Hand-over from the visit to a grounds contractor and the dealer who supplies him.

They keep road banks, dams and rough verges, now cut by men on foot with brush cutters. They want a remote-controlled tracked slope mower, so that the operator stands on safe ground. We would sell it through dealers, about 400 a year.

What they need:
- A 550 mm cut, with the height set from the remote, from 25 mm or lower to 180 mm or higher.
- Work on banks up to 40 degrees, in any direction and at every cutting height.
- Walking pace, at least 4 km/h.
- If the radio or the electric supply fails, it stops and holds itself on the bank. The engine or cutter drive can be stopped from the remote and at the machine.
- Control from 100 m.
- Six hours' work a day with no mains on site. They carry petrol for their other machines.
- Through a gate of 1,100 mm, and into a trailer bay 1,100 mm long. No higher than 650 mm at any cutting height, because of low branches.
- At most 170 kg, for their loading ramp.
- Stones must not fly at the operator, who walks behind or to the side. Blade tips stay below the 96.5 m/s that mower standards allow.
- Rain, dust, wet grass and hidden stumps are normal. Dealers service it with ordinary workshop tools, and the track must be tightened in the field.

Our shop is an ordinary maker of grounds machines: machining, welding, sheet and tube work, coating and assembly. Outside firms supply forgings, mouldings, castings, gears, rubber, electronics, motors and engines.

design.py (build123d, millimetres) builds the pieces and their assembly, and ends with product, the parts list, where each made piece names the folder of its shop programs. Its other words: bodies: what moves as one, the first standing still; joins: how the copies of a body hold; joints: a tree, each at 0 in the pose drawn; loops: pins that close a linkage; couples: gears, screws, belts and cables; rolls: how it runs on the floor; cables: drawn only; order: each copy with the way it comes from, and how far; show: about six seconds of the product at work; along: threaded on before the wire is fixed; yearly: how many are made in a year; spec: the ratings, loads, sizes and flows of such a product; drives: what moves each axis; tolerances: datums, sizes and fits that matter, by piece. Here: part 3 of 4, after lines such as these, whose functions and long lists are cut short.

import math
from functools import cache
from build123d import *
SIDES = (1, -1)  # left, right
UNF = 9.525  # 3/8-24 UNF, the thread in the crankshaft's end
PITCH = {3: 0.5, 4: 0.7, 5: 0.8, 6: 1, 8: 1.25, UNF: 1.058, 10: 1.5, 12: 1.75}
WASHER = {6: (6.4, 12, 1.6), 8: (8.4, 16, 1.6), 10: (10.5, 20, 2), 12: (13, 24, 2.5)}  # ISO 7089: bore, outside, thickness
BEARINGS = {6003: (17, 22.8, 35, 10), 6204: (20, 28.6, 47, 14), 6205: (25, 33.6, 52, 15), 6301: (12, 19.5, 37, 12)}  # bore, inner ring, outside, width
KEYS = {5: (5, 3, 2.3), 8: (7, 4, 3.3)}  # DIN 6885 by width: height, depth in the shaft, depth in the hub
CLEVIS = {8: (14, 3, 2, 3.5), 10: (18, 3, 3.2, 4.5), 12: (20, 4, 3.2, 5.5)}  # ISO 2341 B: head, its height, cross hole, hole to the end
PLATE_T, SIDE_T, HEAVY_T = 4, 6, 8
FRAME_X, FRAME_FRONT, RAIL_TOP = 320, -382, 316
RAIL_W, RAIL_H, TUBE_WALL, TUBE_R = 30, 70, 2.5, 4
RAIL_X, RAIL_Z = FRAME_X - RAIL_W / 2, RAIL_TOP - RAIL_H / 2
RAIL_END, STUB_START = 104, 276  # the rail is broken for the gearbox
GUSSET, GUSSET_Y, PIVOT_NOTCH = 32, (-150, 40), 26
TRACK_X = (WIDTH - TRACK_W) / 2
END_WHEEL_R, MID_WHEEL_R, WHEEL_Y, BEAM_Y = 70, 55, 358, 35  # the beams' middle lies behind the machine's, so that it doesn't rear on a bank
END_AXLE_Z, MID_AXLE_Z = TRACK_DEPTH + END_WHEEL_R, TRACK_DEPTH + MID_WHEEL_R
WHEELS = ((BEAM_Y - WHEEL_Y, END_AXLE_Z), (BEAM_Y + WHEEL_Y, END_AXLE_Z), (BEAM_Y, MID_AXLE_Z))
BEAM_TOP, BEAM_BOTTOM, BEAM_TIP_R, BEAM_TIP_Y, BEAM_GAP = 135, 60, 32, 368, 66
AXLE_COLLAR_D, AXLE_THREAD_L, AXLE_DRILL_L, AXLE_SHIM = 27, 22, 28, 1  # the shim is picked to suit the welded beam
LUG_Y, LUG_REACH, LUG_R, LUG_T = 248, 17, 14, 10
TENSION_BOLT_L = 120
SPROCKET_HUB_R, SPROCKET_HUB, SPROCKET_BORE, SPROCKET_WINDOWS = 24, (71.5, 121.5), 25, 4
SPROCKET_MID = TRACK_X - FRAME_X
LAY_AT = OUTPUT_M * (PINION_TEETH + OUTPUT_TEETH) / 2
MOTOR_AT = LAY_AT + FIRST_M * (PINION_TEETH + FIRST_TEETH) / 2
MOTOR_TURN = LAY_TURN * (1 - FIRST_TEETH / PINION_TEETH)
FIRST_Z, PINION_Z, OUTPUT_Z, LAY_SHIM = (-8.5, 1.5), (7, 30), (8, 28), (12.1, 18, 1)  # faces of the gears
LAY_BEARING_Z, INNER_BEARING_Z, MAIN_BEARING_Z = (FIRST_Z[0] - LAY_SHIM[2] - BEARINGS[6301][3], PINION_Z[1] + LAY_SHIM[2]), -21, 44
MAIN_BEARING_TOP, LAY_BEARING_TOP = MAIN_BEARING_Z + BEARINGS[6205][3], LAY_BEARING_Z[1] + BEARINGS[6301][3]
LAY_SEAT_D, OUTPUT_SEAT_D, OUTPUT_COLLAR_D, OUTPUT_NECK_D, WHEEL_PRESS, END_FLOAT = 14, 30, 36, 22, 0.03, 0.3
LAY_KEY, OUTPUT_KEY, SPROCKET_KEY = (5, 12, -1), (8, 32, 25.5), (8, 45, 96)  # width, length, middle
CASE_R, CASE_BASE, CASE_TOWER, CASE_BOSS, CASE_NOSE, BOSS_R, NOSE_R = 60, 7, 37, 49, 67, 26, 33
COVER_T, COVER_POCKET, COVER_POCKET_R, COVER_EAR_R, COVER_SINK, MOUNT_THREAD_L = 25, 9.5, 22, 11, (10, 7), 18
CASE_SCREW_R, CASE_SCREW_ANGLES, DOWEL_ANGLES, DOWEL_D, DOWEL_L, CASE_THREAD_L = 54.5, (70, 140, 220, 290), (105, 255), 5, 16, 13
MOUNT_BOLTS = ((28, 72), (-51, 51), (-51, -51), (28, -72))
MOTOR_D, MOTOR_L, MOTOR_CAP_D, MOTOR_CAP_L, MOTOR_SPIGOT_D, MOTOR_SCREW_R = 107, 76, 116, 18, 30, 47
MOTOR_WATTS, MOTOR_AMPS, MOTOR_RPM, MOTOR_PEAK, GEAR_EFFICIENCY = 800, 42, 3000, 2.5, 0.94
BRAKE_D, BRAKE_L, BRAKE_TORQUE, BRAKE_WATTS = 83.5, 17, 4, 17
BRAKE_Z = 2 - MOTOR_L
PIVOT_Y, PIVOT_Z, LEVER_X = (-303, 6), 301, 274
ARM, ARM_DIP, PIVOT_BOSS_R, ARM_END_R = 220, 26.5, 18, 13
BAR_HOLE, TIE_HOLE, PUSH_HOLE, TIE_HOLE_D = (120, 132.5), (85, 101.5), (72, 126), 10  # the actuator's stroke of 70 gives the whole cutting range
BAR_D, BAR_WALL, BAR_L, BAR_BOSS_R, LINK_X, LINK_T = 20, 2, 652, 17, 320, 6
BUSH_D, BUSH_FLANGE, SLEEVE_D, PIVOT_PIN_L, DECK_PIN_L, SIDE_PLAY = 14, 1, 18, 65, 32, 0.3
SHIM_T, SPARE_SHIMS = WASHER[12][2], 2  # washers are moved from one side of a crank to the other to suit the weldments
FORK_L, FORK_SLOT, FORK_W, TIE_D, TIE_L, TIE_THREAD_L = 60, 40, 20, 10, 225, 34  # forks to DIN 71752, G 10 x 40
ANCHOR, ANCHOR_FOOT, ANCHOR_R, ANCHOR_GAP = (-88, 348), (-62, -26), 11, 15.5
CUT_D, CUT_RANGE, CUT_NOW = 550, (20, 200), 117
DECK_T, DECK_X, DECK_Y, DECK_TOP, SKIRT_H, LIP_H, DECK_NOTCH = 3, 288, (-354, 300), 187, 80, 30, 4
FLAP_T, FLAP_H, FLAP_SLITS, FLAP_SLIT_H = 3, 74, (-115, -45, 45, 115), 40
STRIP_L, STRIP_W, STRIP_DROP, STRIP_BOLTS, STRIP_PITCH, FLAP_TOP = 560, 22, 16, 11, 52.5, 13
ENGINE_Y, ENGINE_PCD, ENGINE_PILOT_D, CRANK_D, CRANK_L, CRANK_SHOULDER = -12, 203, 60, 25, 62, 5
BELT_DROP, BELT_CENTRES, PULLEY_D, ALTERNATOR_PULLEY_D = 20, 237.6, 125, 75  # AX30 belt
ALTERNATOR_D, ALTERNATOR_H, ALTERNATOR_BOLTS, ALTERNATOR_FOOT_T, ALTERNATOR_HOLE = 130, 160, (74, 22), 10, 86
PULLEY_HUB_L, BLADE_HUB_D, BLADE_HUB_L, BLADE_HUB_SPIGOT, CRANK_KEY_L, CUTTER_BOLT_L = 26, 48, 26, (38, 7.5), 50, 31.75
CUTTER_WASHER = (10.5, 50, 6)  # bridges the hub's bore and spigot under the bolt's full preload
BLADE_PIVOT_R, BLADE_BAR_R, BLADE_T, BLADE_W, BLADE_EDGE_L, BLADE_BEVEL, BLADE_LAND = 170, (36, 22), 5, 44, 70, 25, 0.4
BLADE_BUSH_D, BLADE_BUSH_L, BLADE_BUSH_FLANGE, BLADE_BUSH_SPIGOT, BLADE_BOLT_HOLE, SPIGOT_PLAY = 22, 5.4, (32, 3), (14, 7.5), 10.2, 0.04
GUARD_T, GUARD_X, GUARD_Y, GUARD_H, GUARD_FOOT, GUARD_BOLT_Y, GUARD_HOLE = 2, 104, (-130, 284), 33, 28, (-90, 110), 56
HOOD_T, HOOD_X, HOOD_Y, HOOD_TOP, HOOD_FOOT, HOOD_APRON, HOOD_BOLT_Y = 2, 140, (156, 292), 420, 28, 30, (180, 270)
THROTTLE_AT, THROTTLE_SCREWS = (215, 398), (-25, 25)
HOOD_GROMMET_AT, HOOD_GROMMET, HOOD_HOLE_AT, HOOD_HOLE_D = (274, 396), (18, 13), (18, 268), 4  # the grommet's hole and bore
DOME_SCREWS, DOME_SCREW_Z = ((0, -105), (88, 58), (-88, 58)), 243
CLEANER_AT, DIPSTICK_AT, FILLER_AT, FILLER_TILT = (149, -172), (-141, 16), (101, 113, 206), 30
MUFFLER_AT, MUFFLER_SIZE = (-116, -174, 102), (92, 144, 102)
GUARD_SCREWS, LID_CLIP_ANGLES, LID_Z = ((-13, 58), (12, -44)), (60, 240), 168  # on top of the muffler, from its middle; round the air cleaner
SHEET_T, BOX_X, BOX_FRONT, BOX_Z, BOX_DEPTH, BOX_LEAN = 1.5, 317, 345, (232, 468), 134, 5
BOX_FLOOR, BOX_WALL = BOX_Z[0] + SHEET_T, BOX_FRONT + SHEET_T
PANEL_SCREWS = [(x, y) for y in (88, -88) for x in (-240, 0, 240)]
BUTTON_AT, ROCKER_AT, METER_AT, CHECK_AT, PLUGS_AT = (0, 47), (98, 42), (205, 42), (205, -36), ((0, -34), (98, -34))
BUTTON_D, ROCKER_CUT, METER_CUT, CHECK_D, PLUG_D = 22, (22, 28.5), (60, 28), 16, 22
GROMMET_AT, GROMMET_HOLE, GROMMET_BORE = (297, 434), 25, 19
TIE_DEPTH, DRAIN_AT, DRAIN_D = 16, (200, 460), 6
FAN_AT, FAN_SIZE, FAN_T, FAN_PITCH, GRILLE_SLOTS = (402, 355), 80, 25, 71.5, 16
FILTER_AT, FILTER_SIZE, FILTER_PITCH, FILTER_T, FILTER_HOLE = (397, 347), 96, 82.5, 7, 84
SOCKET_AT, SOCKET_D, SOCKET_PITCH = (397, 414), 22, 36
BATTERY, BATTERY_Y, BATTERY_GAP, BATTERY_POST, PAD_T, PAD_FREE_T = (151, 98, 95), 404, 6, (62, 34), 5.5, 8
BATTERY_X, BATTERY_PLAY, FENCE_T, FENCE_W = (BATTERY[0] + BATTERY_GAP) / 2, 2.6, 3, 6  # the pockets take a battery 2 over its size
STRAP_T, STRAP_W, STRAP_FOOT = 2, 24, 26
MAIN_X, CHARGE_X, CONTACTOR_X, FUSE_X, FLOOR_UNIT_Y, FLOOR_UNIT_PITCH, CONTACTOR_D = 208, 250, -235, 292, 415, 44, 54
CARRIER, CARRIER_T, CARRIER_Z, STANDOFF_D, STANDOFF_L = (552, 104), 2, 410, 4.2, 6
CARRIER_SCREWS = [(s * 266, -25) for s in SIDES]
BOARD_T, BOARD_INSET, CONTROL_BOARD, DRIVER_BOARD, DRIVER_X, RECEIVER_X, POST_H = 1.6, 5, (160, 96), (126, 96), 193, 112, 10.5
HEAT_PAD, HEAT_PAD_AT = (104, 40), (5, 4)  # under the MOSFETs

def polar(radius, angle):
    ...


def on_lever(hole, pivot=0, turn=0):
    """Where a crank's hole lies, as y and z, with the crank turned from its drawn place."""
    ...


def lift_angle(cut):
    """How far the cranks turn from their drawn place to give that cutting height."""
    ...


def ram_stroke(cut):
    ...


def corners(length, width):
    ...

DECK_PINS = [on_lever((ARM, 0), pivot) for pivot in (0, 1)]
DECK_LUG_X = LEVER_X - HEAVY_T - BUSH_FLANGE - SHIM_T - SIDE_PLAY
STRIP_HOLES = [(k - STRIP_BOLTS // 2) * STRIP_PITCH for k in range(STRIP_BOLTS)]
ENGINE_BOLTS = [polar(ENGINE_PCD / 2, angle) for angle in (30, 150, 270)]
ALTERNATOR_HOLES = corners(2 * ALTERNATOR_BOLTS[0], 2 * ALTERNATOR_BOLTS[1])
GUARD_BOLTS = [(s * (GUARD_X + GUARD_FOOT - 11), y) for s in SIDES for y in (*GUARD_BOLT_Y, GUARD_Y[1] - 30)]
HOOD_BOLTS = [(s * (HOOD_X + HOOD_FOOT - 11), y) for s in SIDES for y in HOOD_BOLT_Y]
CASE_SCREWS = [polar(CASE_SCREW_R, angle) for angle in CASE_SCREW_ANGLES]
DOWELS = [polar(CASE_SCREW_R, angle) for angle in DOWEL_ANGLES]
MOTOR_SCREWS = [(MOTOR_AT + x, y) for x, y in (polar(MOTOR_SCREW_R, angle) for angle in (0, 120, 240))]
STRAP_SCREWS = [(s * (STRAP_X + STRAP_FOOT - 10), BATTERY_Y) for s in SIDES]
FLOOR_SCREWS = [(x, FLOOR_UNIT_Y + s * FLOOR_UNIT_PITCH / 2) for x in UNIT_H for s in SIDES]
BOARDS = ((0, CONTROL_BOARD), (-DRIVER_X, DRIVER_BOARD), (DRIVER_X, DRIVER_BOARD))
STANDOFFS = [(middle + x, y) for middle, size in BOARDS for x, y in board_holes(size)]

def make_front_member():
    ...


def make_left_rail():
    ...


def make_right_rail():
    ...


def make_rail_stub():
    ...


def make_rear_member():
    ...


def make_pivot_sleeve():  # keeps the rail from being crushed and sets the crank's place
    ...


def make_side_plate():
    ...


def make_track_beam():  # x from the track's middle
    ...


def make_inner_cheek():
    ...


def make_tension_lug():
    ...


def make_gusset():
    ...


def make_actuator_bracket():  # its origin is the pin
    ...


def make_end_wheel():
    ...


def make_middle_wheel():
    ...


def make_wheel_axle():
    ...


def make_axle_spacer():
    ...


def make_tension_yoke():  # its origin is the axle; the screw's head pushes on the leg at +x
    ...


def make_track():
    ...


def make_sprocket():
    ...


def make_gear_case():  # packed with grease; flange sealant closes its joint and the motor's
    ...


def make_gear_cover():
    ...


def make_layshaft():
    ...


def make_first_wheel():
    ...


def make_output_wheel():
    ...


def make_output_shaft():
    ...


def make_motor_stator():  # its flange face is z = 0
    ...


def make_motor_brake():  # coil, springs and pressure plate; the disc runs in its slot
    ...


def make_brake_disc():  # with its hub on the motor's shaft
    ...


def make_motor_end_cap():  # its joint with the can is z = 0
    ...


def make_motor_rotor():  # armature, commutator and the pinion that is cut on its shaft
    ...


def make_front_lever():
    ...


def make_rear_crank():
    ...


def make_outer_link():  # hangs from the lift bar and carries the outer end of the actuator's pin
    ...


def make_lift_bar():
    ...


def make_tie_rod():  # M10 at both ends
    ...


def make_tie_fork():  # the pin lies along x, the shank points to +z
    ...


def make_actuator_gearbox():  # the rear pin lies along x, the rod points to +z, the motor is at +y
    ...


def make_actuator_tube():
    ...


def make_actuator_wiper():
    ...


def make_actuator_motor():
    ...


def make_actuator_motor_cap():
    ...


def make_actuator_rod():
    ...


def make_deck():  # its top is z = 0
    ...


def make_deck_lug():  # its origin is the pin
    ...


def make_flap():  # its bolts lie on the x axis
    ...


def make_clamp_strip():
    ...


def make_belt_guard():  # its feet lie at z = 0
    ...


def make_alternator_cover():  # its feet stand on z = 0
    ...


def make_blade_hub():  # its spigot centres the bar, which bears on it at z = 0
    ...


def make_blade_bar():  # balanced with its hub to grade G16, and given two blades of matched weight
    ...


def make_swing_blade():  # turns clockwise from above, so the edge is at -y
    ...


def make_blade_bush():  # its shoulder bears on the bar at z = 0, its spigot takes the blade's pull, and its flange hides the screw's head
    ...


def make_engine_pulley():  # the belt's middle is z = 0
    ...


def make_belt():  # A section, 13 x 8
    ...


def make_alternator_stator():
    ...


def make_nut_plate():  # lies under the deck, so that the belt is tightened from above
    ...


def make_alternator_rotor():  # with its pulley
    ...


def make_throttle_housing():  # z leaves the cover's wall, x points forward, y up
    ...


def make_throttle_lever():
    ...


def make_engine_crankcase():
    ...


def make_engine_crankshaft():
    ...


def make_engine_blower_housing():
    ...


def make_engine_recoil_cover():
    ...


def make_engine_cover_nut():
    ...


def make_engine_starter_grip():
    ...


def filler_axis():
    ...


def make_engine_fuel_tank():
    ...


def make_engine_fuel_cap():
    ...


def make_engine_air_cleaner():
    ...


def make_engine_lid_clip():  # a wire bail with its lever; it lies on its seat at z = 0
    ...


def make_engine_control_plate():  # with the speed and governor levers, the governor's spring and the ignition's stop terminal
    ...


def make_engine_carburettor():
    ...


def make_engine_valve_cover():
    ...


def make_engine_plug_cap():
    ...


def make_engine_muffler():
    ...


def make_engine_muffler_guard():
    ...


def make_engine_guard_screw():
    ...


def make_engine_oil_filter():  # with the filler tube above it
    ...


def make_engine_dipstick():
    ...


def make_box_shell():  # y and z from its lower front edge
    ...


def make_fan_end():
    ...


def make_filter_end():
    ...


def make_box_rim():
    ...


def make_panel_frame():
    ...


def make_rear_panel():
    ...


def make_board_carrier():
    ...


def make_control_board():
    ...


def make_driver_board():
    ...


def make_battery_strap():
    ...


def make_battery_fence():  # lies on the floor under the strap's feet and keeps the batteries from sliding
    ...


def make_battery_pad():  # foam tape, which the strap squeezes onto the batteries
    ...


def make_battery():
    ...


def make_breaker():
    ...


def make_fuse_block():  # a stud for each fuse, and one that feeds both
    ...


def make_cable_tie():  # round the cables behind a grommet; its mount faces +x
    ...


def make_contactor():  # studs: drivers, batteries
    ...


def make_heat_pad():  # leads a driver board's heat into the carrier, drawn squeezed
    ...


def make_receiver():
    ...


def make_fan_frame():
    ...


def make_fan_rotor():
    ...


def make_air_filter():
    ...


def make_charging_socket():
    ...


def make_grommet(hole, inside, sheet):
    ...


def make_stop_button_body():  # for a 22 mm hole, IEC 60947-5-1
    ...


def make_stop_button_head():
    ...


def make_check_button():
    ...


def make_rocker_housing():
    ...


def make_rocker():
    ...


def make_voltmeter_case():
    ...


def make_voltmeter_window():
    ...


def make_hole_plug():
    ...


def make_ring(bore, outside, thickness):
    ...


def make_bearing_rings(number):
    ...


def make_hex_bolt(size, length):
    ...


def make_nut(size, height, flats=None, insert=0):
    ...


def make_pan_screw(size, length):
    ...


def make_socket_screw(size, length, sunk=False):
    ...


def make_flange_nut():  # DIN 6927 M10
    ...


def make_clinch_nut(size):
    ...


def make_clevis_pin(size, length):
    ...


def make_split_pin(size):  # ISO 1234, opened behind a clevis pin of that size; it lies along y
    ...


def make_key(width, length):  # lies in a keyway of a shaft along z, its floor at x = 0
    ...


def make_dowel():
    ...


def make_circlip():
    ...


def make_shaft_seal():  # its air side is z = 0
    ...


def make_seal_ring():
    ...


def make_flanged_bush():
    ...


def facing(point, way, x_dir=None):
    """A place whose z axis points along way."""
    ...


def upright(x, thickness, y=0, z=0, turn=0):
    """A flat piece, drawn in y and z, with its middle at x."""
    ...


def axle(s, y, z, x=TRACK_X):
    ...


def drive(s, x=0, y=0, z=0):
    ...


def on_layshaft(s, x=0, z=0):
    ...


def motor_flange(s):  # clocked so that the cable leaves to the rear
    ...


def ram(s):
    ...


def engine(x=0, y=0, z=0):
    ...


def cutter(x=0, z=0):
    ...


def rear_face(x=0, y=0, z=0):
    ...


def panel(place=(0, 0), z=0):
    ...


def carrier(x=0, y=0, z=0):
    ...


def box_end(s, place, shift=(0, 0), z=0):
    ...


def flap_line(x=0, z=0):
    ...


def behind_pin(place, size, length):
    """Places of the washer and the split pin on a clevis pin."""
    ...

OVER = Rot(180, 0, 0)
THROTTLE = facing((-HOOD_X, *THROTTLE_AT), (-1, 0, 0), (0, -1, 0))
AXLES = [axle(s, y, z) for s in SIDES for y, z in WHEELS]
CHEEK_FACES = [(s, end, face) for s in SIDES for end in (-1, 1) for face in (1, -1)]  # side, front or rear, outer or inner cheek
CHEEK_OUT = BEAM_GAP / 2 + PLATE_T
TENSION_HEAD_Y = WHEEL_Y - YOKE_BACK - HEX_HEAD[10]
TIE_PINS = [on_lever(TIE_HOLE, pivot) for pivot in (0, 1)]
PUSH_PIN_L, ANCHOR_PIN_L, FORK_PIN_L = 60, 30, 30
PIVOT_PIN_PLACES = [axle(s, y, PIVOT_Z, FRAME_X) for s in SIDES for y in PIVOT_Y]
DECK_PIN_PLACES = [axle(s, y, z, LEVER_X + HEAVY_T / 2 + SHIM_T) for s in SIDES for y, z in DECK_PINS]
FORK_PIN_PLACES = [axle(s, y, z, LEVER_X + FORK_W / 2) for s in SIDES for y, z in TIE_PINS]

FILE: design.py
PUSH_PIN_PLACES = [axle(s, *on_lever(PUSH_HOLE), LINK_X + LINK_T / 2) for s in SIDES]
ANCHOR_PIN_PLACES = [axle(s, *ANCHOR, RAIL_X + ANCHOR_GAP / 2 + PLATE_T) for s in SIDES]
SHIM_PLACES = [  # one on each large pin sets its side play; the spares lie behind a pivot's crank and under a deck pin's head
    *[axle(s, y, PIVOT_Z, LEVER_X + HEAVY_T / 2 + BUSH_FLANGE + SIDE_PLAY) for s in SIDES for y in PIVOT_Y], *[axle(s, y, z, DECK_LUG_X + HEAVY_T / 2) for s in SIDES for y, z in DECK_PINS],
    *[axle(s, y, PIVOT_Z, LEVER_X - HEAVY_T / 2 - SHIM_T * (n + 1)) for s in SIDES for y in PIVOT_Y for n in range(SPARE_SHIMS)], *[place * Pos(0, 0, -SHIM_T) for place in DECK_PIN_PLACES]]
LARGE_PINS = [behind_pin(p, 12, PIVOT_PIN_L) for p in PIVOT_PIN_PLACES] + [behind_pin(p, 12, DECK_PIN_L) for p in DECK_PIN_PLACES]
MIDDLE_PINS = [behind_pin(p, 10, FORK_PIN_L) for p in FORK_PIN_PLACES]
SMALL_PINS = [behind_pin(p, 8, PUSH_PIN_L) for p in PUSH_PIN_PLACES] + [behind_pin(p, 8, ANCHOR_PIN_L) for p in ANCHOR_PIN_PLACES]
END_SCREWS = [(FILTER_AT, c) for c in corners(FILTER_PITCH, FILTER_PITCH)] + [(SOCKET_AT, (s * SOCKET_PITCH / 2, 0)) for s in SIDES]

if __name__ == "__main__":
    stub, sleeve, side_plate, beam, cheek = make_rail_stub(), make_pivot_sleeve(), make_side_plate(), make_track_beam(), make_inner_cheek()
    lug, gusset, bracket, yoke, track = make_tension_lug(), make_gusset(), make_actuator_bracket(), make_tension_yoke(), make_track()
    end_wheel, middle_wheel, wheel_axle, axle_spacer, circlip = make_end_wheel(), make_middle_wheel(), make_wheel_axle(), make_axle_spacer(), make_circlip()
    rings = {number: make_bearing_rings(number) for number in BEARINGS}
    washers = {size: make_ring(*WASHER[size]) for size in WASHER}
    split_pins = {size: make_split_pin(size) for size in CLEVIS}
    case, cover, layshaft, first_wheel, output_wheel = make_gear_case(), make_gear_cover(), make_layshaft(), make_first_wheel(), make_output_wheel()
    output_shaft, seal_ring, sprocket, seal, dowel = make_output_shaft(), make_seal_ring(), make_sprocket(), make_shaft_seal(), make_dowel()
    stator, end_cap, rotor, brake, disc = make_motor_stator(), make_motor_end_cap(), make_motor_rotor(), make_motor_brake(), make_brake_disc()
    lever, crank, link, tie_rod, fork, bush = make_front_lever(), make_rear_crank(), make_outer_link(), make_tie_rod(), make_tie_fork(), make_flanged_bush()
    deck_lug, blade, blade_bush, deck_bolt, deck_nut = make_deck_lug(), make_swing_blade(), make_blade_bush(), make_hex_bolt(6, 12), make_clinch_nut(6)
    axle_bolt, tension_bolt, m8_bolt, m6_bolt = make_hex_bolt(12, 25), make_hex_bolt(10, TENSION_BOLT_L), make_hex_bolt(8, 20), make_hex_bolt(6, 20)
    m10_nut, m6_lock_nut, m4_lock_nut = make_nut(10, 8.4), make_nut(6, 5.2, insert=1.8), make_nut(4, 3.2, insert=1.8)
    m5_screw, clinch_nut, driver_board = make_pan_screw(5, 10), make_clinch_nut(5), make_driver_board()
    case_screw, motor_screw, board_screw, fan_screw, filter_screw = make_socket_screw(5, 30), make_socket_screw(5, 40, sunk=True), make_pan_screw(3, 6), make_pan_screw(4, 35), make_pan_screw(4, 16)
    standoff, grommet, battery, breaker, plug, cover_nut = make_ring(3, STANDOFF_D, STANDOFF_L), make_grommet(GROMMET_HOLE, GROMMET_BORE, SHEET_T), make_battery(), make_breaker(), make_hole_plug(), make_engine_cover_nut()
    assembly = Compound(children=[
        Location((0, FRAME_FRONT + RAIL_W / 2, RAIL_Z)) * make_front_member(),  # Front member-1
        Location((RAIL_X, 0, RAIL_Z)) * make_left_rail(),  # Left rail-1
        Location((-RAIL_X, 0, RAIL_Z)) * make_right_rail(),  # Right rail-1
        *[Location((s * RAIL_X, STUB_START, RAIL_Z)) * stub for s in SIDES],  # Rail stub
        Location((0, BOX_FRONT + RAIL_W / 2, BOX_Z[0] - RAIL_W / 2)) * make_rear_member(),  # Rear member-1
        *[place * OVER * sleeve for place in PIVOT_PIN_PLACES],  # Pivot sleeve
        *[upright(s * (FRAME_X + SIDE_T / 2), SIDE_T) * side_plate for s in SIDES],  # Side plate
        *[Location((s * TRACK_X, BEAM_Y, 0), (0, 0, 90 - 90 * s)) * beam for s in SIDES],  # Track beam
        *[upright(s * (TRACK_X - CHEEK_OUT + PLATE_T / 2), PLATE_T, BEAM_Y) * cheek for s in SIDES],  # Inner cheek
        *[facing((s * (TRACK_X + face * (CHEEK_OUT + LUG_REACH)), BEAM_Y + end * LUG_Y, END_AXLE_Z), (0, end, 0), (s * face, 0, 0)) * lug for s, end, face in CHEEK_FACES],  # Tension lug
        *[facing((s * (FRAME_X + SIDE_T), y + s * PLATE_T / 2, BEAM_TOP), (0, -s, 0), (s, 0, 0)) * gusset for s in SIDES for y in GUSSET_Y],  # Gusset
        *[upright(s * RAIL_X + k * (ANCHOR_GAP + PLATE_T) / 2, PLATE_T, *ANCHOR) * bracket for s in SIDES for k in SIDES],  # Actuator bracket

        *[place * end_wheel for k, place in enumerate(AXLES) if k % 3 < 2],  # End wheel
        *[place * middle_wheel for place in AXLES[2::3]],  # Middle wheel
        *[place * Pos(0, 0, z) * rings[6204][0] for place in AXLES for z in (-BEARINGS[6204][3], 0)],  # Wheel bearing inner ring
        *[place * Pos(0, 0, z) * rings[6204][1] for place in AXLES for z in (-BEARINGS[6204][3], 0)],  # Wheel bearing outer ring
        *[place * Pos(0, 0, BEARINGS[6204][3] + 0.05) * circlip for place in AXLES],  # Circlip
        *[place * wheel_axle for place in AXLES],  # Wheel axle
        *[place * Pos(0, 0, BEARINGS[6204][3]) * make_ring(20.1, 28, AXLE_SHIM) for place in AXLES],  # Axle shim
        *[place * Pos(0, 0, BEARINGS[6204][3] + AXLE_SHIM) * axle_spacer for place in AXLES],  # Axle spacer
        *[facing((s * (TRACK_X + face * CHEEK_OUT), BEAM_Y + end * WHEEL_Y, END_AXLE_Z), (s * face, 0, 0), (0, -end, 0)) * yoke for s, end, face in CHEEK_FACES],  # Tension yoke
        *[facing((s * (TRACK_X + face * (CHEEK_OUT + PLATE_T)), BEAM_Y + end * WHEEL_Y, END_AXLE_Z), (s * face, 0, 0)) * washers[12] for s, end, face in CHEEK_FACES],  # Axle washer
        *[facing((s * (TRACK_X + face * (CHEEK_OUT + PLATE_T + WASHER[12][2])), BEAM_Y + end * WHEEL_Y, END_AXLE_Z), (s * face, 0, 0)) * axle_bolt for s, end, face in CHEEK_FACES],  # Axle bolt
        *[facing((s * (TRACK_X + face * CHEEK_OUT), *WHEELS[2]), (s * face, 0, 0)) * washers[12] for s in SIDES for face in SIDES],  # Axle washer
        *[facing((s * (TRACK_X + face * (CHEEK_OUT + WASHER[12][2])), *WHEELS[2]), (s * face, 0, 0)) * axle_bolt for s in SIDES for face in SIDES],  # Axle bolt
        *[facing((s * (TRACK_X + face * (CHEEK_OUT + LUG_REACH)), BEAM_Y + end * TENSION_HEAD_Y, END_AXLE_Z), (0, end, 0)) * tension_bolt for s, end, face in CHEEK_FACES],  # Tension screw
        *[facing((s * (TRACK_X + face * (CHEEK_OUT + LUG_REACH)), BEAM_Y + end * LUG_Y, END_AXLE_Z), (0, -end, 0)) * m10_nut for s, end, face in CHEEK_FACES],  # Tension nut
        *[Location((s * TRACK_X, 0, 0)) * track for s in SIDES],  # Track

        *[drive(s) * case for s in SIDES],  # Gear case
        *[drive(s) * cover for s in SIDES],  # Gear cover
        *[drive(s, x, y, -DOWEL_L / 2) * dowel for s in SIDES for x, y in DOWELS],  # Dowel
        *[drive(s, x, y, COVER_SINK[1] - COVER_T) * OVER * case_screw for s in SIDES for x, y in CASE_SCREWS],  # Case screw
        *[drive(s, x, y, CASE_BASE) * motor_screw for s in SIDES for x, y in MOTOR_SCREWS],  # Motor screw
        *[drive(s, x, y, SIDE_T) * m8_bolt for s in SIDES for x, y in MOUNT_BOLTS],  # Gearbox bolt
        *[motor_flange(s) * stator for s in SIDES],  # Motor stator
        *[drive(s, MOTOR_AT, 0, -COVER_T - MOTOR_L) * end_cap for s in SIDES],  # Motor end cap
        *[drive(s, MOTOR_AT, 0, -COVER_T) * Rot(0, 0, MOTOR_TURN) * rotor for s in SIDES],  # Motor rotor
        *[drive(s, MOTOR_AT, 0, BRAKE_Z - COVER_T) * brake for s in SIDES],  # Motor brake
        *[drive(s, MOTOR_AT, 0, BRAKE_Z - COVER_T) * disc for s in SIDES],  # Brake disc
        *[on_layshaft(s) * layshaft for s in SIDES],  # Layshaft
        *[on_layshaft(s, z=FIRST_Z[0]) * first_wheel for s in SIDES],  # First wheel
        *[on_layshaft(s, LAY_SEAT_D / 2 - KEYS[5][1], LAY_KEY[2]) * make_key(*LAY_KEY[:2]) for s in SIDES],  # Layshaft key
        *[drive(s, LAY_AT, 0, z) * make_ring(*LAY_SHIM) for s in SIDES for z in (FIRST_Z[0] - LAY_SHIM[2], PINION_Z[1])],  # Layshaft shim
        *[drive(s, LAY_AT, 0, z) * rings[6301][0] for s in SIDES for z in LAY_BEARING_Z],  # Layshaft bearing inner ring
        *[drive(s, LAY_AT, 0, z) * rings[6301][1] for s in SIDES for z in LAY_BEARING_Z],  # Layshaft bearing outer ring
        *[drive(s) * output_shaft for s in SIDES],  # Output shaft
        *[drive(s, z=OUTPUT_Z[0]) * output_wheel for s in SIDES],  # Output wheel
        *[drive(s, OUTPUT_SEAT_D / 2 - KEYS[8][1], 0, OUTPUT_KEY[2]) * make_key(*OUTPUT_KEY[:2]) for s in SIDES],  # Output key
        *[drive(s, z=INNER_BEARING_Z) * rings[6003][0] for s in SIDES],  # Tail bearing inner ring
        *[drive(s, z=INNER_BEARING_Z) * rings[6003][1] for s in SIDES],  # Tail bearing outer ring
        *[drive(s, z=MAIN_BEARING_Z) * rings[6205][0] for s in SIDES],  # Main bearing inner ring
        *[drive(s, z=MAIN_BEARING_Z) * rings[6205][1] for s in SIDES],  # Main bearing outer ring
        *[drive(s, z=CASE_NOSE) * OVER * seal for s in SIDES],  # Shaft seal
        *[drive(s, z=MAIN_BEARING_TOP) * seal_ring for s in SIDES],  # Seal ring
        *[drive(s, z=SPROCKET_MID) * sprocket for s in SIDES],  # Sprocket
        *[drive(s, SPROCKET_BORE / 2 - KEYS[8][1], 0, SPROCKET_KEY[2]) * make_key(*SPROCKET_KEY[:2]) for s in SIDES],  # Sprocket key
        *[drive(s, z=SPROCKET_HUB[1]) * make_ring(8.4, 40, 4) for s in SIDES],  # Sprocket washer
        *[drive(s, z=SPROCKET_HUB[1] + 4) * m8_bolt for s in SIDES],  # Sprocket bolt

        *[upright(s * LEVER_X, HEAVY_T, PIVOT_Y[0], PIVOT_Z, -ARM_DIP) * lever for s in SIDES],  # Front lever
        *[upright(s * LINK_X, LINK_T, PIVOT_Y[0], PIVOT_Z, -ARM_DIP) * link for s in SIDES],  # Outer link
        facing((0, *on_lever(BAR_HOLE)), (1, 0, 0)) * make_lift_bar(),  # Lift bar-1
        *[upright(s * LEVER_X, HEAVY_T, PIVOT_Y[1], PIVOT_Z, -ARM_DIP) * crank for s in SIDES],  # Rear crank
        *[axle(s, y, PIVOT_Z, LEVER_X + HEAVY_T / 2) * bush for s in SIDES for y in PIVOT_Y],  # Bush
        *[axle(s, y, z, LEVER_X - HEAVY_T / 2) * OVER * bush for s in SIDES for y, z in DECK_PINS],  # Bush
        *[facing((s * LEVER_X, (TIE_PINS[0][0] + TIE_PINS[1][0]) / 2, TIE_PINS[0][1]), (0, 1, 0)) * tie_rod for s in SIDES],  # Tie rod
        *[facing((s * LEVER_X, y, z), (0, way, 0)) * fork for s in SIDES for (y, z), way in zip(TIE_PINS, SIDES)],  # Tie fork
        *[facing((s * LEVER_X, y + way * FORK_L, z), (0, way, 0)) * m10_nut for s in SIDES for (y, z), way in zip(TIE_PINS, SIDES)],  # Tie nut
        *[place * make_clevis_pin(12, PIVOT_PIN_L) for place in PIVOT_PIN_PLACES],  # Pivot pin
        *[place * make_clevis_pin(12, DECK_PIN_L) for place in DECK_PIN_PLACES],  # Deck pin
        *[place * make_clevis_pin(10, FORK_PIN_L) for place in FORK_PIN_PLACES],  # Fork pin
        *[place * make_clevis_pin(8, PUSH_PIN_L) for place in PUSH_PIN_PLACES],  # Push pin

        *[axle(s, *on_lever(PUSH_HOLE), LEVER_X + HEAVY_T / 2 + 0.5) * make_ring(8.4, 14, 16) for s in SIDES],  # Push spacer
        *[place * make_clevis_pin(8, ANCHOR_PIN_L) for place in ANCHOR_PIN_PLACES],  # Anchor pin
        *[place * washers[12] for place, _ in LARGE_PINS],  # Pin washer 12
        *[place * washers[12] for place in SHIM_PLACES],  # Shim washer
        *[place * split_pins[12] for _, place in LARGE_PINS],  # Split pin 12
        *[place * washers[10] for place, _ in MIDDLE_PINS],  # Pin washer 10
        *[place * split_pins[10] for _, place in MIDDLE_PINS],  # Split pin 10
        *[place * washers[8] for place, _ in SMALL_PINS],  # Pin washer 8
        *[place * split_pins[8] for _, place in SMALL_PINS],  # Split pin 8
        *[ram(s) * make_actuator_gearbox() for s in SIDES],  # Actuator gearbox
        *[ram(s) * make_actuator_tube() for s in SIDES],  # Actuator tube
        *[ram(s) * make_actuator_wiper() for s in SIDES],  # Actuator wiper
        *[ram(s) * make_actuator_motor() for s in SIDES],  # Actuator motor
        *[ram(s) * make_actuator_motor_cap() for s in SIDES],  # Actuator motor cap
        *[ram(s) * make_actuator_rod() for s in SIDES],  # Actuator rod

        Location((0, 0, DECK_TOP)) * make_deck(),  # Deck-1
        *[upright(s * DECK_LUG_X, HEAVY_T, y, z) * deck_lug for s in SIDES for y, z in DECK_PINS],  # Deck lug
        flap_line() * make_flap(),  # Flap-1
        flap_line(z=FLAP_T) * make_clamp_strip(),  # Clamp strip-1
        *[flap_line(x, FLAP_T + DECK_T) * m6_bolt for x in STRIP_HOLES],  # Flap bolt
        *[flap_line(x, -DECK_T) * OVER * m6_lock_nut for x in STRIP_HOLES],  # Flap nut
        Location((0, 0, DECK_TOP - DECK_T)) * make_belt_guard(),  # Belt guard-1
        *[Location((x, y, DECK_TOP)) * deck_bolt for x, y in GUARD_BOLTS],  # Deck bolt
        *[Location((x, y, DECK_TOP - DECK_T - GUARD_T)) * OVER * deck_nut for x, y in GUARD_BOLTS],  # Deck nut
        Location((0, 0, DECK_TOP)) * make_alternator_cover(),  # Alternator cover-1
        *[Location((x, y, DECK_TOP + HOOD_T)) * deck_bolt for x, y in HOOD_BOLTS],  # Deck bolt
        *[Location((x, y, DECK_TOP - DECK_T)) * OVER * deck_nut for x, y in HOOD_BOLTS],  # Deck nut
        facing((-HOOD_X, *HOOD_GROMMET_AT), (-1, 0, 0)) * make_grommet(*HOOD_GROMMET, HOOD_T),  # Cover grommet-1
        THROTTLE * make_throttle_housing(),  # Throttle housing-1
        THROTTLE * make_throttle_lever(),  # Throttle lever-1
        *[THROTTLE * Pos(x, 0, -HOOD_T) * OVER * m5_screw for x in THROTTLE_SCREWS],  # Throttle screw
        engine(y=BELT_CENTRES) * make_alternator_stator(),  # Alternator stator-1
        engine(y=BELT_CENTRES) * make_alternator_rotor(),  # Alternator rotor-1
        *[engine(s * ALTERNATOR_BOLTS[0], BELT_CENTRES, -DECK_T - HEAVY_T) * make_nut_plate() for s in SIDES],  # Nut plate
        *[engine(x, y, -DECK_T) * OVER * washers[8] for x, y in ENGINE_BOLTS],  # Mounting washer
        *[engine(x, y + BELT_CENTRES, ALTERNATOR_FOOT_T) * washers[8] for x, y in ALTERNATOR_HOLES],  # Mounting washer
        *[engine(x, y, -DECK_T - WASHER[8][2]) * OVER * m8_bolt for x, y in ENGINE_BOLTS],  # Engine bolt
        *[engine(x, y + BELT_CENTRES, ALTERNATOR_FOOT_T + WASHER[8][2]) * make_hex_bolt(8, 25) for x, y in ALTERNATOR_HOLES],  # Alternator bolt
        engine(z=-BELT_DROP) * make_engine_pulley(),  # Engine pulley-1
        engine(z=-BELT_DROP) * make_belt(),  # Belt-1
        engine(CRANK_D / 2 - KEYS[8][1], 0, -CRANK_SHOULDER - PULLEY_HUB_L) * make_key(8, CRANK_KEY_L),  # Crank key-1
        cutter(z=HEAVY_T) * make_blade_hub(),  # Blade hub-1
        cutter() * make_blade_bar(),  # Blade bar-1
        cutter() * OVER * make_ring(*CUTTER_WASHER),  # Cutter washer-1
        cutter(z=-CUTTER_WASHER[2]) * OVER * make_hex_bolt(UNF, CUTTER_BOLT_L),  # Cutter bolt-1
        *[cutter(s * BLADE_PIVOT_R, -BLADE_T - 0.2) * Rot(0, 0, 90 - 90 * s) * blade for s in SIDES],  # Swing blade
        *[cutter(s * BLADE_PIVOT_R) * blade_bush for s in SIDES],  # Blade bush
        *[cutter(s * BLADE_PIVOT_R, -BLADE_BUSH_L - BLADE_BUSH_FLANGE[1]) * OVER * make_socket_screw(10, 30, sunk=True) for s in SIDES],  # Blade bolt
        *[cutter(s * BLADE_PIVOT_R, HEAVY_T) * make_flange_nut() for s in SIDES],  # Blade nut

        engine() * make_engine_crankcase(),  # Engine crankcase-1
        engine() * make_engine_crankshaft(),  # Engine crankshaft-1
        engine() * make_engine_blower_housing(),  # Engine blower housing-1
        engine() * make_engine_recoil_cover(),  # Engine recoil cover-1
        *[engine(x, y, DOME_SCREW_Z) * cover_nut for x, y in DOME_SCREWS],  # Engine cover nut
        engine() * make_engine_starter_grip(),  # Engine starter grip-1
        engine() * make_engine_fuel_tank(),  # Engine fuel tank-1
        engine() * filler_axis() * make_engine_fuel_cap(),  # Engine fuel cap-1
        engine(*CLEANER_AT) * make_engine_air_cleaner(),  # Engine air cleaner-1
        *[engine(*CLEANER_AT, LID_Z + 8) * Rot(0, 0, angle) * facing((57, 0, 0), (1, 0, 0)) * make_engine_lid_clip() for angle in LID_CLIP_ANGLES],  # Engine lid clip
        engine() * make_engine_control_plate(),  # Engine control plate-1
        engine() * make_engine_carburettor(),  # Engine carburettor-1
        engine() * make_engine_valve_cover(),  # Engine valve cover-1
        engine() * make_engine_plug_cap(),  # Engine plug cap-1
        engine() * make_engine_muffler(),  # Engine muffler-1
        engine() * make_engine_muffler_guard(),  # Engine muffler guard-1
        *[engine(*MUFFLER_AT) * Pos(x, y, MUFFLER_SIZE[2] / 2 + 3) * make_engine_guard_screw() for x, y in GUARD_SCREWS],  # Engine guard screw
        engine(*DIPSTICK_AT) * make_engine_oil_filter(),  # Engine oil filter-1
        engine(*DIPSTICK_AT) * make_engine_dipstick(),  # Engine dipstick-1

        Location((0, BOX_FRONT, BOX_Z[0])) * make_box_shell(),  # Box shell-1
        upright(BOX_X - SHEET_T / 2, SHEET_T) * make_filter_end(),  # Filter end-1
        upright(SHEET_T / 2 - BOX_X, SHEET_T) * make_fan_end(),  # Fan end-1
        rear_face(z=-SHEET_T) * make_box_rim(),  # Box rim-1
        panel(z=-2 * SHEET_T) * make_panel_frame(),  # Panel frame-1
        panel(z=-SHEET_T) * make_rear_panel(),  # Rear panel-1
        *[panel(place, -2 * SHEET_T) * OVER * clinch_nut for place in PANEL_SCREWS],  # Clinch nut
        *[carrier(x, y, CARRIER_T) * clinch_nut for x, y in CARRIER_SCREWS],  # Clinch nut
        *[Location((x, y, BOX_FLOOR + FENCE_T + STRAP_T)) * clinch_nut for x, y in STRAP_SCREWS],  # Clinch nut
        *[panel(place) * m5_screw for place in PANEL_SCREWS],  # Box screw
        *[carrier(x, y, -SHEET_T) * OVER * m5_screw for x, y in CARRIER_SCREWS],  # Box screw
        *[Location((x, y, BOX_Z[0])) * OVER * m5_screw for x, y in STRAP_SCREWS + FLOOR_SCREWS],  # Box screw
        panel(BUTTON_AT) * make_stop_button_body(),  # Stop button body-1
        panel(BUTTON_AT) * make_stop_button_head(),  # Stop button head-1
        panel(BUTTON_AT, -SHEET_T) * OVER * make_nut(BUTTON_D, 5, 27),  # Stop button nut-1
        panel(CHECK_AT) * make_check_button(),  # Battery check button-1
        panel(CHECK_AT, -SHEET_T) * OVER * make_nut(CHECK_D, 3, 19),  # Check button nut-1
        panel(ROCKER_AT) * make_rocker_housing(),  # Engine switch housing-1
        panel(ROCKER_AT) * make_rocker(),  # Engine switch rocker-1
        panel(METER_AT) * make_voltmeter_case(),  # Voltmeter case-1
        panel(METER_AT) * make_voltmeter_window(),  # Voltmeter window-1
        *[panel(place) * plug for place in PLUGS_AT],  # Hole plug
        *[facing((s * GROMMET_AT[0], BOX_FRONT, GROMMET_AT[1]), (0, -1, 0)) * grommet for s in SIDES],  # Grommet
        box_end(-1, FAN_AT, z=-SHEET_T) * OVER * make_fan_frame(),  # Fan frame-1
        box_end(-1, FAN_AT, z=-SHEET_T) * OVER * make_fan_rotor(),  # Fan rotor-1
        *[box_end(-1, FAN_AT, c) * fan_screw for c in corners(FAN_PITCH, FAN_PITCH)],  # Fan screw
        *[box_end(-1, FAN_AT, c, -SHEET_T - FAN_T) * OVER * m4_lock_nut for c in corners(FAN_PITCH, FAN_PITCH)],  # Box nut
        box_end(1, FILTER_AT) * make_air_filter(),  # Air filter-1
        box_end(1, SOCKET_AT) * make_charging_socket(),  # Charging socket-1
        *[box_end(1, place, c, FILTER_T) * filter_screw for place, c in END_SCREWS],  # Filter screw
        *[box_end(1, place, c, -SHEET_T) * OVER * m4_lock_nut for place, c in END_SCREWS],  # Box nut
        carrier() * make_board_carrier(),  # Board carrier-1
        *[carrier(x, y) * standoff for x, y in STANDOFFS],  # Standoff
        *[carrier(x + HEAT_PAD_AT[0], HEAT_PAD_AT[1], CARRIER_T) * make_heat_pad() for x, _ in BOARDS[1:]],  # Heat pad
        carrier(z=STANDOFF_L) * make_control_board(),  # Control board-1
        *[carrier(x, 0, STANDOFF_L) * driver_board for x, _ in BOARDS[1:]],  # Driver board
        *[carrier(x, y, STANDOFF_L + BOARD_T) * board_screw for x, y in STANDOFFS],  # Board screw
        carrier(RECEIVER_X, 0, CARRIER_T) * make_receiver(),  # Radio receiver-1
        Location((0, BATTERY_Y, BOX_FLOOR)) * make_battery_fence(),  # Battery fence-1
        *[Location((s * BATTERY_X, BATTERY_Y, BOX_FLOOR), (0, 0, 90 - 90 * s)) * battery for s in SIDES],  # Battery
        Location((0, BATTERY_Y, BOX_FLOOR + BATTERY[2] + PAD_T)) * make_battery_pad(),  # Battery pad-1
        Location((0, BATTERY_Y, BOX_FLOOR + FENCE_T)) * make_battery_strap(),  # Battery strap-1
        Location((MAIN_X, FLOOR_UNIT_Y, BOX_FLOOR)) * breaker,  # Main breaker-1
        Location((CHARGE_X, FLOOR_UNIT_Y, BOX_FLOOR)) * breaker,  # Charge breaker-1
        Location((CONTACTOR_X, FLOOR_UNIT_Y, BOX_FLOOR)) * make_contactor(),  # Contactor-1
        Location((FUSE_X, FLOOR_UNIT_Y, BOX_FLOOR)) * make_fuse_block(),  # Fuse block-1
        *[facing((s * GROMMET_AT[0], BOX_FRONT + TIE_DEPTH, GROMMET_AT[1]), (0, 1, 0), (s, 0, 0)) * make_cable_tie() for s in SIDES],  # Cable tie
    ])


# Product

RED, BLACK, ZINC = "#dc2a1a paint", "#141414 paint", "zinc steel"
YELLOW_ZINC = "brass"
S235, DC01, GEAR_STEEL = "mild steel S235", "steel DC01", "case-hardening steel 16MnCr5"
ENGINE_RPM, RAM_FORCE = 3300, 1500
ENGINE = f"vertical-shaft petrol engine, Kohler Command PRO, 200 cc, 4.1 kW, 12 N m at {ENGINE_RPM} rpm, with oil pump and filter"
MOTOR = (f"brushed DC brake motor 24 V {MOTOR_WATTS} W, {MOTOR_RPM} rpm, 2.55 N m, with pinion shaft, suppression capacitors "
         f"and spring-applied brake {BRAKE_TORQUE} N m, 24 V {BRAKE_WATTS} W")
ACTUATOR = f"electric linear actuator 24 V, {RAM_FORCE} N, 6 mm/s, stroke 70, self-locking, with end switches"
ALTERNATOR = "permanent-magnet alternator 28 V 2200 W with rectifier, regulator and A pulley"
THROTTLE_CONTROL = "throttle control lever with friction pivot and Bowden cable"
STOP_BUTTON = "latching mushroom push button 22 mm, push to stop, twist to release, lit green 24 V, 1 NC 10 A"
ROCKER_SWITCH = "rocker switch 2-pole 16 A, cut-out 28.5 x 22"
VOLTMETER = "panel voltmeter 8 to 60 V, cut-out 60 x 28"
FAN = "axial fan 80 x 80 x 25, 24 V 2.4 W, 64 m3/h"
NAMES = ("left", "right")
UP, DOWN, AHEAD, BACK = [0, 0, 1], [0, 0, -1], [0, -1, 0], [0, 1, 0]
PANEL_OUT, PANEL_IN = [0, *polar(1, BOX_LEAN)], [0, *polar(-1, BOX_LEAN)]
WHEEL_NAMES = ("front wheel", "rear wheel", "middle wheel")


def made(name, material, finish):
    return {name: {"folder": name.lower().replace(" ", "_"), "material": material, "finish": finish}}


def unit(name, material, finish, grams, **more):
    return {"bought": name, "material": material, "finish": finish, "grams": grams, **more}


def stock(name, finish=ZINC):
    return {"bought": name, "finish": finish}


def thread(size, start, end, male=False, pitch=None):
    return {"male": male, "d": size, "pitch": pitch or PITCH[size], "from": list(start), "to": list(end)}


def lot(piece, size=1, k=0):
    """The k-th group of that many copies of a piece."""
    return [f"{piece}-{k * size + n + 1}" for n in range(size)]


def nth(k, *pieces):
    """The k-th copy of each of these pieces."""
    return [f"{piece}-{k + 1}" for piece in pieces]


def put(copies, way, travel):
    return {"put": [copies] if isinstance(copies, str) else copies, "from": list(way), "travel": travel}


def carry(copies, *path):
    return {"put": [copies] if isinstance(copies, str) else copies, "path": [list(move) for move in path]}


def spot(place, x=0, y=0, z=0):
    return [round(v, 3) for v in (place * Pos(x, y, z)).position]


def hinge(name, on, at, axis=(1, 0, 0), **more):
    return {"name": name, "type": "hinge", "on": on, "moves": name, "at": list(at), "axis": list(axis), **more}


def wheel_copy(k):
    return f"Middle wheel-{k // 3 + 1}" if k % 3 == 2 else f"End wheel-{2 * (k // 3) + k % 3 + 1}"


def secured(pin, size, k):
    return [pin, *nth(k, f"Pin washer {size}", f"Split pin {size}")]


def shims(k):
    """The washers on the k-th large pin: those that are laid in before it, and those that follow it."""
    if k < len(PIVOT_PIN_PLACES):
        return nth(k, "Shim washer"), lot("Shim washer", SPARE_SHIMS, len(LARGE_PINS) // SPARE_SHIMS + k)
    return nth(k, "Shim washer") + nth(k + len(SHIM_PLACES) - len(LARGE_PINS), "Shim washer"), []


def pin_steps(pin, size, k, s, path):
    pin, washer, split_pin = secured(pin, size, k)
    before, spares = shims(k) if size == 12 else ([], [])
    return [*[put(ring, UP, 30) for ring in before], carry(pin, *path), *[put(ring, (-s, 0, 0), 12 + 2 * len(spares)) for ring in (*spares, washer)], {"put": [split_pin], "in_place": "opened"}]


pieces = {}
for material, finish, names in (
    (S235, RED, ("Front member", "Left rail", "Right rail", "Rail stub", "Rear member", "Pivot sleeve", "Inner cheek", "Tension lug", "Gusset", "Actuator bracket", "Clamp strip")),
    ("structural steel S355", RED, ("Side plate", "Track beam")),
    (DC01, RED, ("Box shell", "Filter end", "Fan end", "Box rim", "Panel frame", "Rear panel")),
    (S235, BLACK, ("Front lever", "Outer link", "Lift bar", "Rear crank", "Deck", "Deck lug", "Blade hub", "Blade bar", "Battery fence")),
    (DC01, BLACK, ("Belt guard", "Alternator cover", "Battery strap")),
    (S235, ZINC, ("Tension yoke", "Nut plate")),
    ("free-cutting steel 11SMnPb30", ZINC, ("Wheel axle", "Axle spacer", "Tie rod")),
    ("ductile iron", ZINC, ("End wheel", "Middle wheel")),
    ("ductile iron", BLACK, ("Sprocket",)),
    ("aluminium A356", "aluminium", ("Gear case",)),
    ("aluminium 6061-T6", "aluminium", ("Gear cover",)),
    ("aluminium 5052-H32", "aluminium", ("Board carrier",)),
    (GEAR_STEEL, "steel", ("Layshaft", "First wheel", "Output wheel")),
    ("alloy steel 42CrMo4", "steel", ("Output shaft",)),
    ("alloy steel 42CrMo4", "blackened steel", ("Swing blade", "Blade bush")),
    ("rubber EPDM", "#2e2e2e rubber", ("Flap",)),
    ("FR4", "green", ("Control board", "Driver board")),
):
    for name in names:
        pieces |= made(name, material, finish)
pieces["Tension lug"]["threads"] = [thread(10, (0, 0, 0), (0, 0, LUG_T))]
pieces["Nut plate"]["threads"] = [thread(8, (0, s * ALTERNATOR_BOLTS[1], 0), (0, s * ALTERNATOR_BOLTS[1], HEAVY_T)) for s in SIDES]
pieces |= {
    "Track": unit("rubber track 160 x 60 x 34 with steel cores", "rubber", "#333333 rubber", 9000, flexible=True),
    "Circlip": unit("internal circlip DIN472 47 x 1.75", "spring steel", "blackened steel", 5, flexible=True),
    "Shaft seal": unit("rotary shaft seal 30 x 42 x 7, type AS, nbr", "rubber", "black rubber", 12),
    "Seal ring": unit("hardened and ground sleeve LR 25 x 30 x 12.5", "bearing steel 100Cr6", "steel", 20),
    "Bush": unit("flanged composite bush 12 x 14 x 9, flange 20", "mild steel strip with sintered bronze and PTFE lining", "tin-plated steel", 4),
    "Axle shim": unit(f"shim ring DIN988 20 x 28 x {AXLE_SHIM}", "steel", "steel", 2),
    "Push spacer": unit("spacer sleeve 8.4 x 14 x 16", "steel", YELLOW_ZINC, 12),
    "Layshaft shim": unit("shim ring DIN988 12 x 18 x 1", "steel", "steel", 1),
    "Sprocket washer": unit("shaft end washer 8.4 x 40 x 4, hardened to 350 HV", "hardened steel", ZINC, 38),
    "Cutter washer": unit("blade washer {} x {} x {}, hardened to 350 HV".format(*CUTTER_WASHER), "hardened steel", ZINC, 88),
    "Cutter bolt": unit("hexagon bolt 3/8-24 UNF x 1 1/4, grade 8", "steel", ZINC, 25, threads=[thread(UNF, (0, 0, 0), (0, 0, -CUTTER_BOLT_L), True)]),
    "Motor stator": unit(MOTOR, "steel and ferrite", BLACK, 2500, threads=[thread(5, (x - MOTOR_AT, y, 0), (x - MOTOR_AT, y, -12)) for x, y in MOTOR_SCREWS]),
    "Motor end cap": unit(MOTOR, "aluminium", "aluminium", 300),
    "Motor rotor": unit(MOTOR, "steel and copper", "steel", 1650),
    "Motor brake": unit(MOTOR, "steel and copper", ZINC, 550),
    "Brake disc": unit(MOTOR, "steel with friction lining", "blackened steel", 60),
    "Blade nut": unit("all-metal lock nut with flange DIN6927 M10, class 10", "steel", ZINC, 12, threads=[thread(10, (0, 0, 0), (0, 0, 11.4))]),
    "Tie fork": unit("fork head DIN71752 G 10 x 40, M10", "steel", YELLOW_ZINC, 115, threads=[thread(10, (0, 0, FORK_L), (0, 0, FORK_SLOT))]),
    "Actuator gearbox": unit(ACTUATOR, "zinc", "#9a9c9c paint", 300),
    "Actuator tube": unit(ACTUATOR, "aluminium", "aluminium", 130),
    "Actuator wiper": unit(ACTUATOR, "acetal", "black plastic", 10),
    "Actuator motor": unit(ACTUATOR, "steel", "#56606b paint", 270),
    "Actuator motor cap": unit(ACTUATOR, "steel", ZINC, 30),
    "Actuator rod": unit(ACTUATOR, "stainless steel", "aluminium", 210),
    "Alternator stator": unit(ALTERNATOR, "aluminium and steel", "aluminium", 3400),
    "Alternator rotor": unit(ALTERNATOR, "steel", "steel", 2000),
    "Engine pulley": unit("V pulley SPA 125, one groove, bore 25 with keyway", "cast iron", "blackened steel", 1000),
    "Belt": unit("cogged V-belt AX30, 13 x 8, inside length 762", "rubber", "black rubber", 83, flexible=True),
    "Throttle housing": unit(THROTTLE_CONTROL, "PA6", "black plastic", 90, threads=[thread(5, (x, 0, 0), (x, 0, 10)) for x in THROTTLE_SCREWS]),
    "Throttle lever": unit(THROTTLE_CONTROL, "PA6", "black plastic", 25),
    "Engine crankcase": unit(ENGINE, "aluminium", "#77787a paint", 6200, threads=[thread(8, (x, y, 0), (x, y, 20)) for x, y in ENGINE_BOLTS]),
    "Engine crankshaft": unit(ENGINE, "steel", "steel", 3900, threads=[thread(UNF, (0, 0, -CRANK_L), (0, 0, 30 - CRANK_L))]),
    "Engine blower housing": unit(ENGINE, "PP", "#161616 plastic", 750),
    "Engine recoil cover": unit(ENGINE, "PP", "#242424 plastic", 300),
    "Engine cover nut": unit(ENGINE, "steel", ZINC, 5),
    "Engine starter grip": unit(ENGINE, "PP", "black plastic", 30),
    "Engine fuel tank": unit(ENGINE, "HDPE", "#161616 plastic", 450),
    "Engine fuel cap": unit(ENGINE, "HDPE", "#242424 plastic", 60),
    "Engine air cleaner": unit(ENGINE, "PP", "#242424 plastic", 300),
    "Engine lid clip": unit(ENGINE, "steel", ZINC, 4),
    "Engine control plate": unit(ENGINE, "steel", ZINC, 170),
    "Engine guard screw": unit(ENGINE, "steel", ZINC, 2),
    "Engine carburettor": unit(ENGINE, "zinc", ZINC, 350),
    "Engine valve cover": unit(ENGINE, "aluminium", "aluminium", 180),
    "Engine plug cap": unit(ENGINE, "rubber", "black rubber", 20),
    "Engine muffler": unit(ENGINE, "steel", ZINC, 800),
    "Engine muffler guard": unit(ENGINE, "steel", BLACK, 300),
    "Engine oil filter": unit(ENGINE, "steel", BLACK, 250),
    "Engine dipstick": unit(ENGINE, "PA6", "#f2d60c plastic", 30),
    "Stop button body": unit(STOP_BUTTON, "PA66", "#e8c818 plastic", 35, threads=[thread(BUTTON_D, (0, 0, 0), (0, 0, -16), True, 1.5)]),
    "Stop button head": unit(STOP_BUTTON, "PC", "#19b04a plastic", 8),
    "Stop button nut": unit("panel nut M22 x 1.5", "PA66", "black plastic", 3, threads=[thread(BUTTON_D, (0, 0, 0), (0, 0, 5), pitch=1.5)]),
    "Battery check button": unit("flush momentary push button for a 16 mm hole, 1 NO, 3 A", "stainless steel 304", "stainless steel", 16, threads=[thread(CHECK_D, (0, 0, 0), (0, 0, -15), True, 1)]),
    "Check button nut": unit("panel nut M16 x 1", "nickel brass", "nickel", 3, threads=[thread(CHECK_D, (0, 0, 0), (0, 0, 3), pitch=1)]),
    "Engine switch housing": unit(ROCKER_SWITCH, "PA66", "black plastic", 11),
    "Engine switch rocker": unit(ROCKER_SWITCH, "PA66", "#e8402c plastic", 4),
    "Voltmeter case": unit(VOLTMETER, "ABS", "black plastic", 20),
    "Voltmeter window": unit(VOLTMETER, "acrylic", "#8fa39b plastic", 2),
    "Hole plug": unit("hole plug 22 mm, flat head 26.5, panel 0.8 to 3.2", "PA66", "black plastic", 1.5),
    "Grommet": unit("rubber grommet for a 25 mm hole, 25 x 19, 1.5 mm panel", "rubber", "black rubber", 3, flexible=True),
    "Cover grommet": unit("rubber grommet for an 18 mm hole, 18 x 13, 2 mm panel", "rubber", "black rubber", 2, flexible=True),
    "Cable tie": unit("cable tie 4.8 on a self-adhesive mount 25 x 25", "PA66", "black plastic", 4),
    "Fan frame": unit(FAN, "PBT", "black plastic", 44),
    "Fan rotor": unit(FAN, "PBT", "dark grey plastic", 30),
    "Air filter": unit("fan filter guard 92 mm", "ABS", "black plastic", 25),
    "Charging socket": unit("charging socket, 3-pole XLR with cap, 24 V 16 A", "PA66", "black plastic", 25),
    "Radio receiver": unit("radio receiver 2.4 GHz, 6 channels, 5 V, with failsafe and aerial lead", "ABS", "black plastic", 15),
    "Battery": unit("sealed lead-acid battery 12 V 12 Ah, 151 x 98 x 95", "ABS and lead", "dark grey plastic", 3900),
    "Heat pad": unit(f"self-adhesive thermal gap pad {HEAT_PAD[0]} x {HEAT_PAD[1]} x 4.5, 3 W/mK", "silicone", "grey rubber", 50),
    "Battery pad": unit("self-adhesive foam tape 19 x 8", "foam", "black foam", 6),
}
for name, sold_as, grams in (
    ("Main breaker", "circuit breaker 150 A 48 V DC", 130), ("Charge breaker", "circuit breaker 100 A 48 V DC", 130),
    ("Contactor", "sealed DC contactor 200 A, 1 NO, coil 24 V DC 4 W", 400), ("Fuse block", "fuse block with two blade fuses, 10 A and 15 A, 32 V", 60),
):
    pieces[name] = unit(sold_as, "PBT", "black plastic", grams, threads=[thread(5, (0, s * FLOOR_UNIT_PITCH / 2, 0), (0, s * FLOOR_UNIT_PITCH / 2, 10)) for s in SIDES])
for ring, grams in (("inner", 22), ("outer", 38)):
    pieces[f"Layshaft bearing {ring} ring"] = unit("deep groove ball bearing 6301-2RS, 12 x 37 x 12", "bearing steel 100Cr6", "steel", grams)
for name, number in (("Wheel", 6204), ("Tail", 6003), ("Main", 6205)):
    for ring in ("inner", "outer"):
        pieces[f"{name} bearing {ring} ring"] = {"bought": f"BEARING {number}-2RS", "material": "bearing steel 100Cr6", "finish": "steel"}
for name, (width, length) in (("Layshaft key", LAY_KEY[:2]), ("Output key", OUTPUT_KEY[:2]), ("Sprocket key", SPROCKET_KEY[:2]), ("Crank key", (8, CRANK_KEY_L))):
    pieces[name] = unit(f"round-ended shaft key {width} x {KEYS[width][0]} x {length}, DIN 6885 form A", "steel C45", "bright steel", round(width * KEYS[width][0] * length * 0.0075, 1))
for name, size, length in (("Pivot pin", 12, PIVOT_PIN_L), ("Deck pin", 12, DECK_PIN_L), ("Fork pin", 10, FORK_PIN_L), ("Push pin", 8, PUSH_PIN_L), ("Anchor pin", 8, ANCHOR_PIN_L)):
    pieces[name] = unit(f"clevis pin ISO2341 B {size} x {length}, zinc-plated", "free-cutting steel", YELLOW_ZINC, round(size**2 * (length + 10) * 0.0062))
for size in CLEVIS:
    pieces[f"Pin washer {size}"] = stock(f"ISO7089 M{size}")
    pieces[f"Split pin {size}"] = unit(f"opened split pin ISO1234 {CLEVIS[size][2]} x {2 * size}, zinc-plated steel", "mild steel", ZINC, 0.3 if size == 8 else 1)
for name, sold_as in (("Axle bolt", "ISO4017 M12x25"), ("Flap bolt", "ISO4017 M6x20")):
    pieces[name] = stock(sold_as, YELLOW_ZINC)
for name, sold_as in (
    ("Axle washer", "ISO7089 M12"), ("Tension screw", f"ISO4017 M10x{TENSION_BOLT_L}"), ("Tension nut", "ISO4032 M10"), ("Dowel", f"ISO2338 {DOWEL_D}x{DOWEL_L}"), ("Case screw", "ISO4762 M5x30"),
    ("Motor screw", "ISO10642 M5x40"), ("Gearbox bolt", "ISO4017 M8x20"), ("Sprocket bolt", "ISO4017 M8x20"), ("Tie nut", "ISO4032 M10"), ("Flap nut", "ISO7040 M6"), ("Deck bolt", "ISO4017 M6x12"),
    ("Deck nut", "CLINCH M6"), ("Throttle screw", "ISO7045 M5x10"), ("Mounting washer", "ISO7089 M8"), ("Engine bolt", "ISO4017 M8x20"), ("Alternator bolt", "ISO4017 M8x25"),
    ("Blade bolt", "ISO10642 M10x30 class 10.9"), ("Shim washer", "ISO7089 M12"), ("Clinch nut", "CLINCH M5"), ("Box screw", "ISO7045 M5x10"), ("Fan screw", "ISO7045 M4x35"), ("Filter screw", "ISO7045 M4x16"),
    ("Box nut", "ISO10511 M4"), ("Standoff", f"STANDOFF M3x{STANDOFF_L}"), ("Board screw", "ISO7045 M3x6"),
):
    pieces[name] = stock(sold_as)
for name in ("Axle bolt", "Case screw", "Motor screw", "Gearbox bolt", "Sprocket bolt", "Engine bolt", "Alternator bolt", "Cutter bolt", "Deck bolt", "Throttle screw", "Box screw", "Board screw"):  # no nut locks these
    pieces[name]["bought"] += " with thread lock"

ENGINE_PARTS = [f"{name}-1" for name in pieces if pieces[name].get("bought") == ENGINE] + ["Engine cover nut-2", "Engine cover nut-3", "Engine lid clip-2", "Engine guard screw-2"]
RAM_PARTS = ("Actuator gearbox", "Actuator tube", "Actuator wiper", "Actuator motor", "Actuator motor cap")
bodies = {
    "frame": ["Front member-1"],  # also carries the tracks, which run round their wheels, the fan's rotor and the switches' moving parts
    "lift lever": ["Lift bar-1", *lot("Front lever", 2), *lot("Outer link", 2), "Bush-1", "Bush-3", "Bush-5", "Bush-7", *lot("Push spacer", 2), *secured("Push pin-1", 8, 0), *secured("Push pin-2", 8, 1)],
    "deck": [*nth(0, "Deck", "Belt guard", "Alternator cover", "Cover grommet", "Throttle housing", "Alternator stator", "Belt", "Flap", "Clamp strip"), *lot("Deck lug", 4), *[copy for k in range(4) for copy in shims(4 + k)[0]],
             *lot("Flap bolt", STRIP_BOLTS), *lot("Flap nut", STRIP_BOLTS), *lot("Deck bolt", 10), *lot("Deck nut", 10), *lot("Throttle screw", 2), *lot("Mounting washer", 7),
             *lot("Engine bolt", 3), *lot("Alternator bolt", 4), *lot("Nut plate", 2), *[copy for copy in ENGINE_PARTS if copy != "Engine crankshaft-1"], *[copy for k in range(4) for copy in secured(f"Deck pin-{k + 1}", 12, 4 + k)]],
    "cutter": [*nth(0, "Engine crankshaft", "Engine pulley", "Crank key", "Blade hub", "Blade bar", "Cutter washer", "Cutter bolt"), *lot("Blade bush", 2), *lot("Blade bolt", 2), *lot("Blade nut", 2)],
    "first blade": ["Swing blade-1"],
    "second blade": ["Swing blade-2"],
    "alternator": ["Alternator rotor-1"],
    "throttle": ["Throttle lever-1"],
}
LIFT_RANGE = [round(lift_angle(cut), 2) for cut in CUT_RANGE]
RAM_RANGE = [round(ram_stroke(cut), 2) for cut in CUT_RANGE]
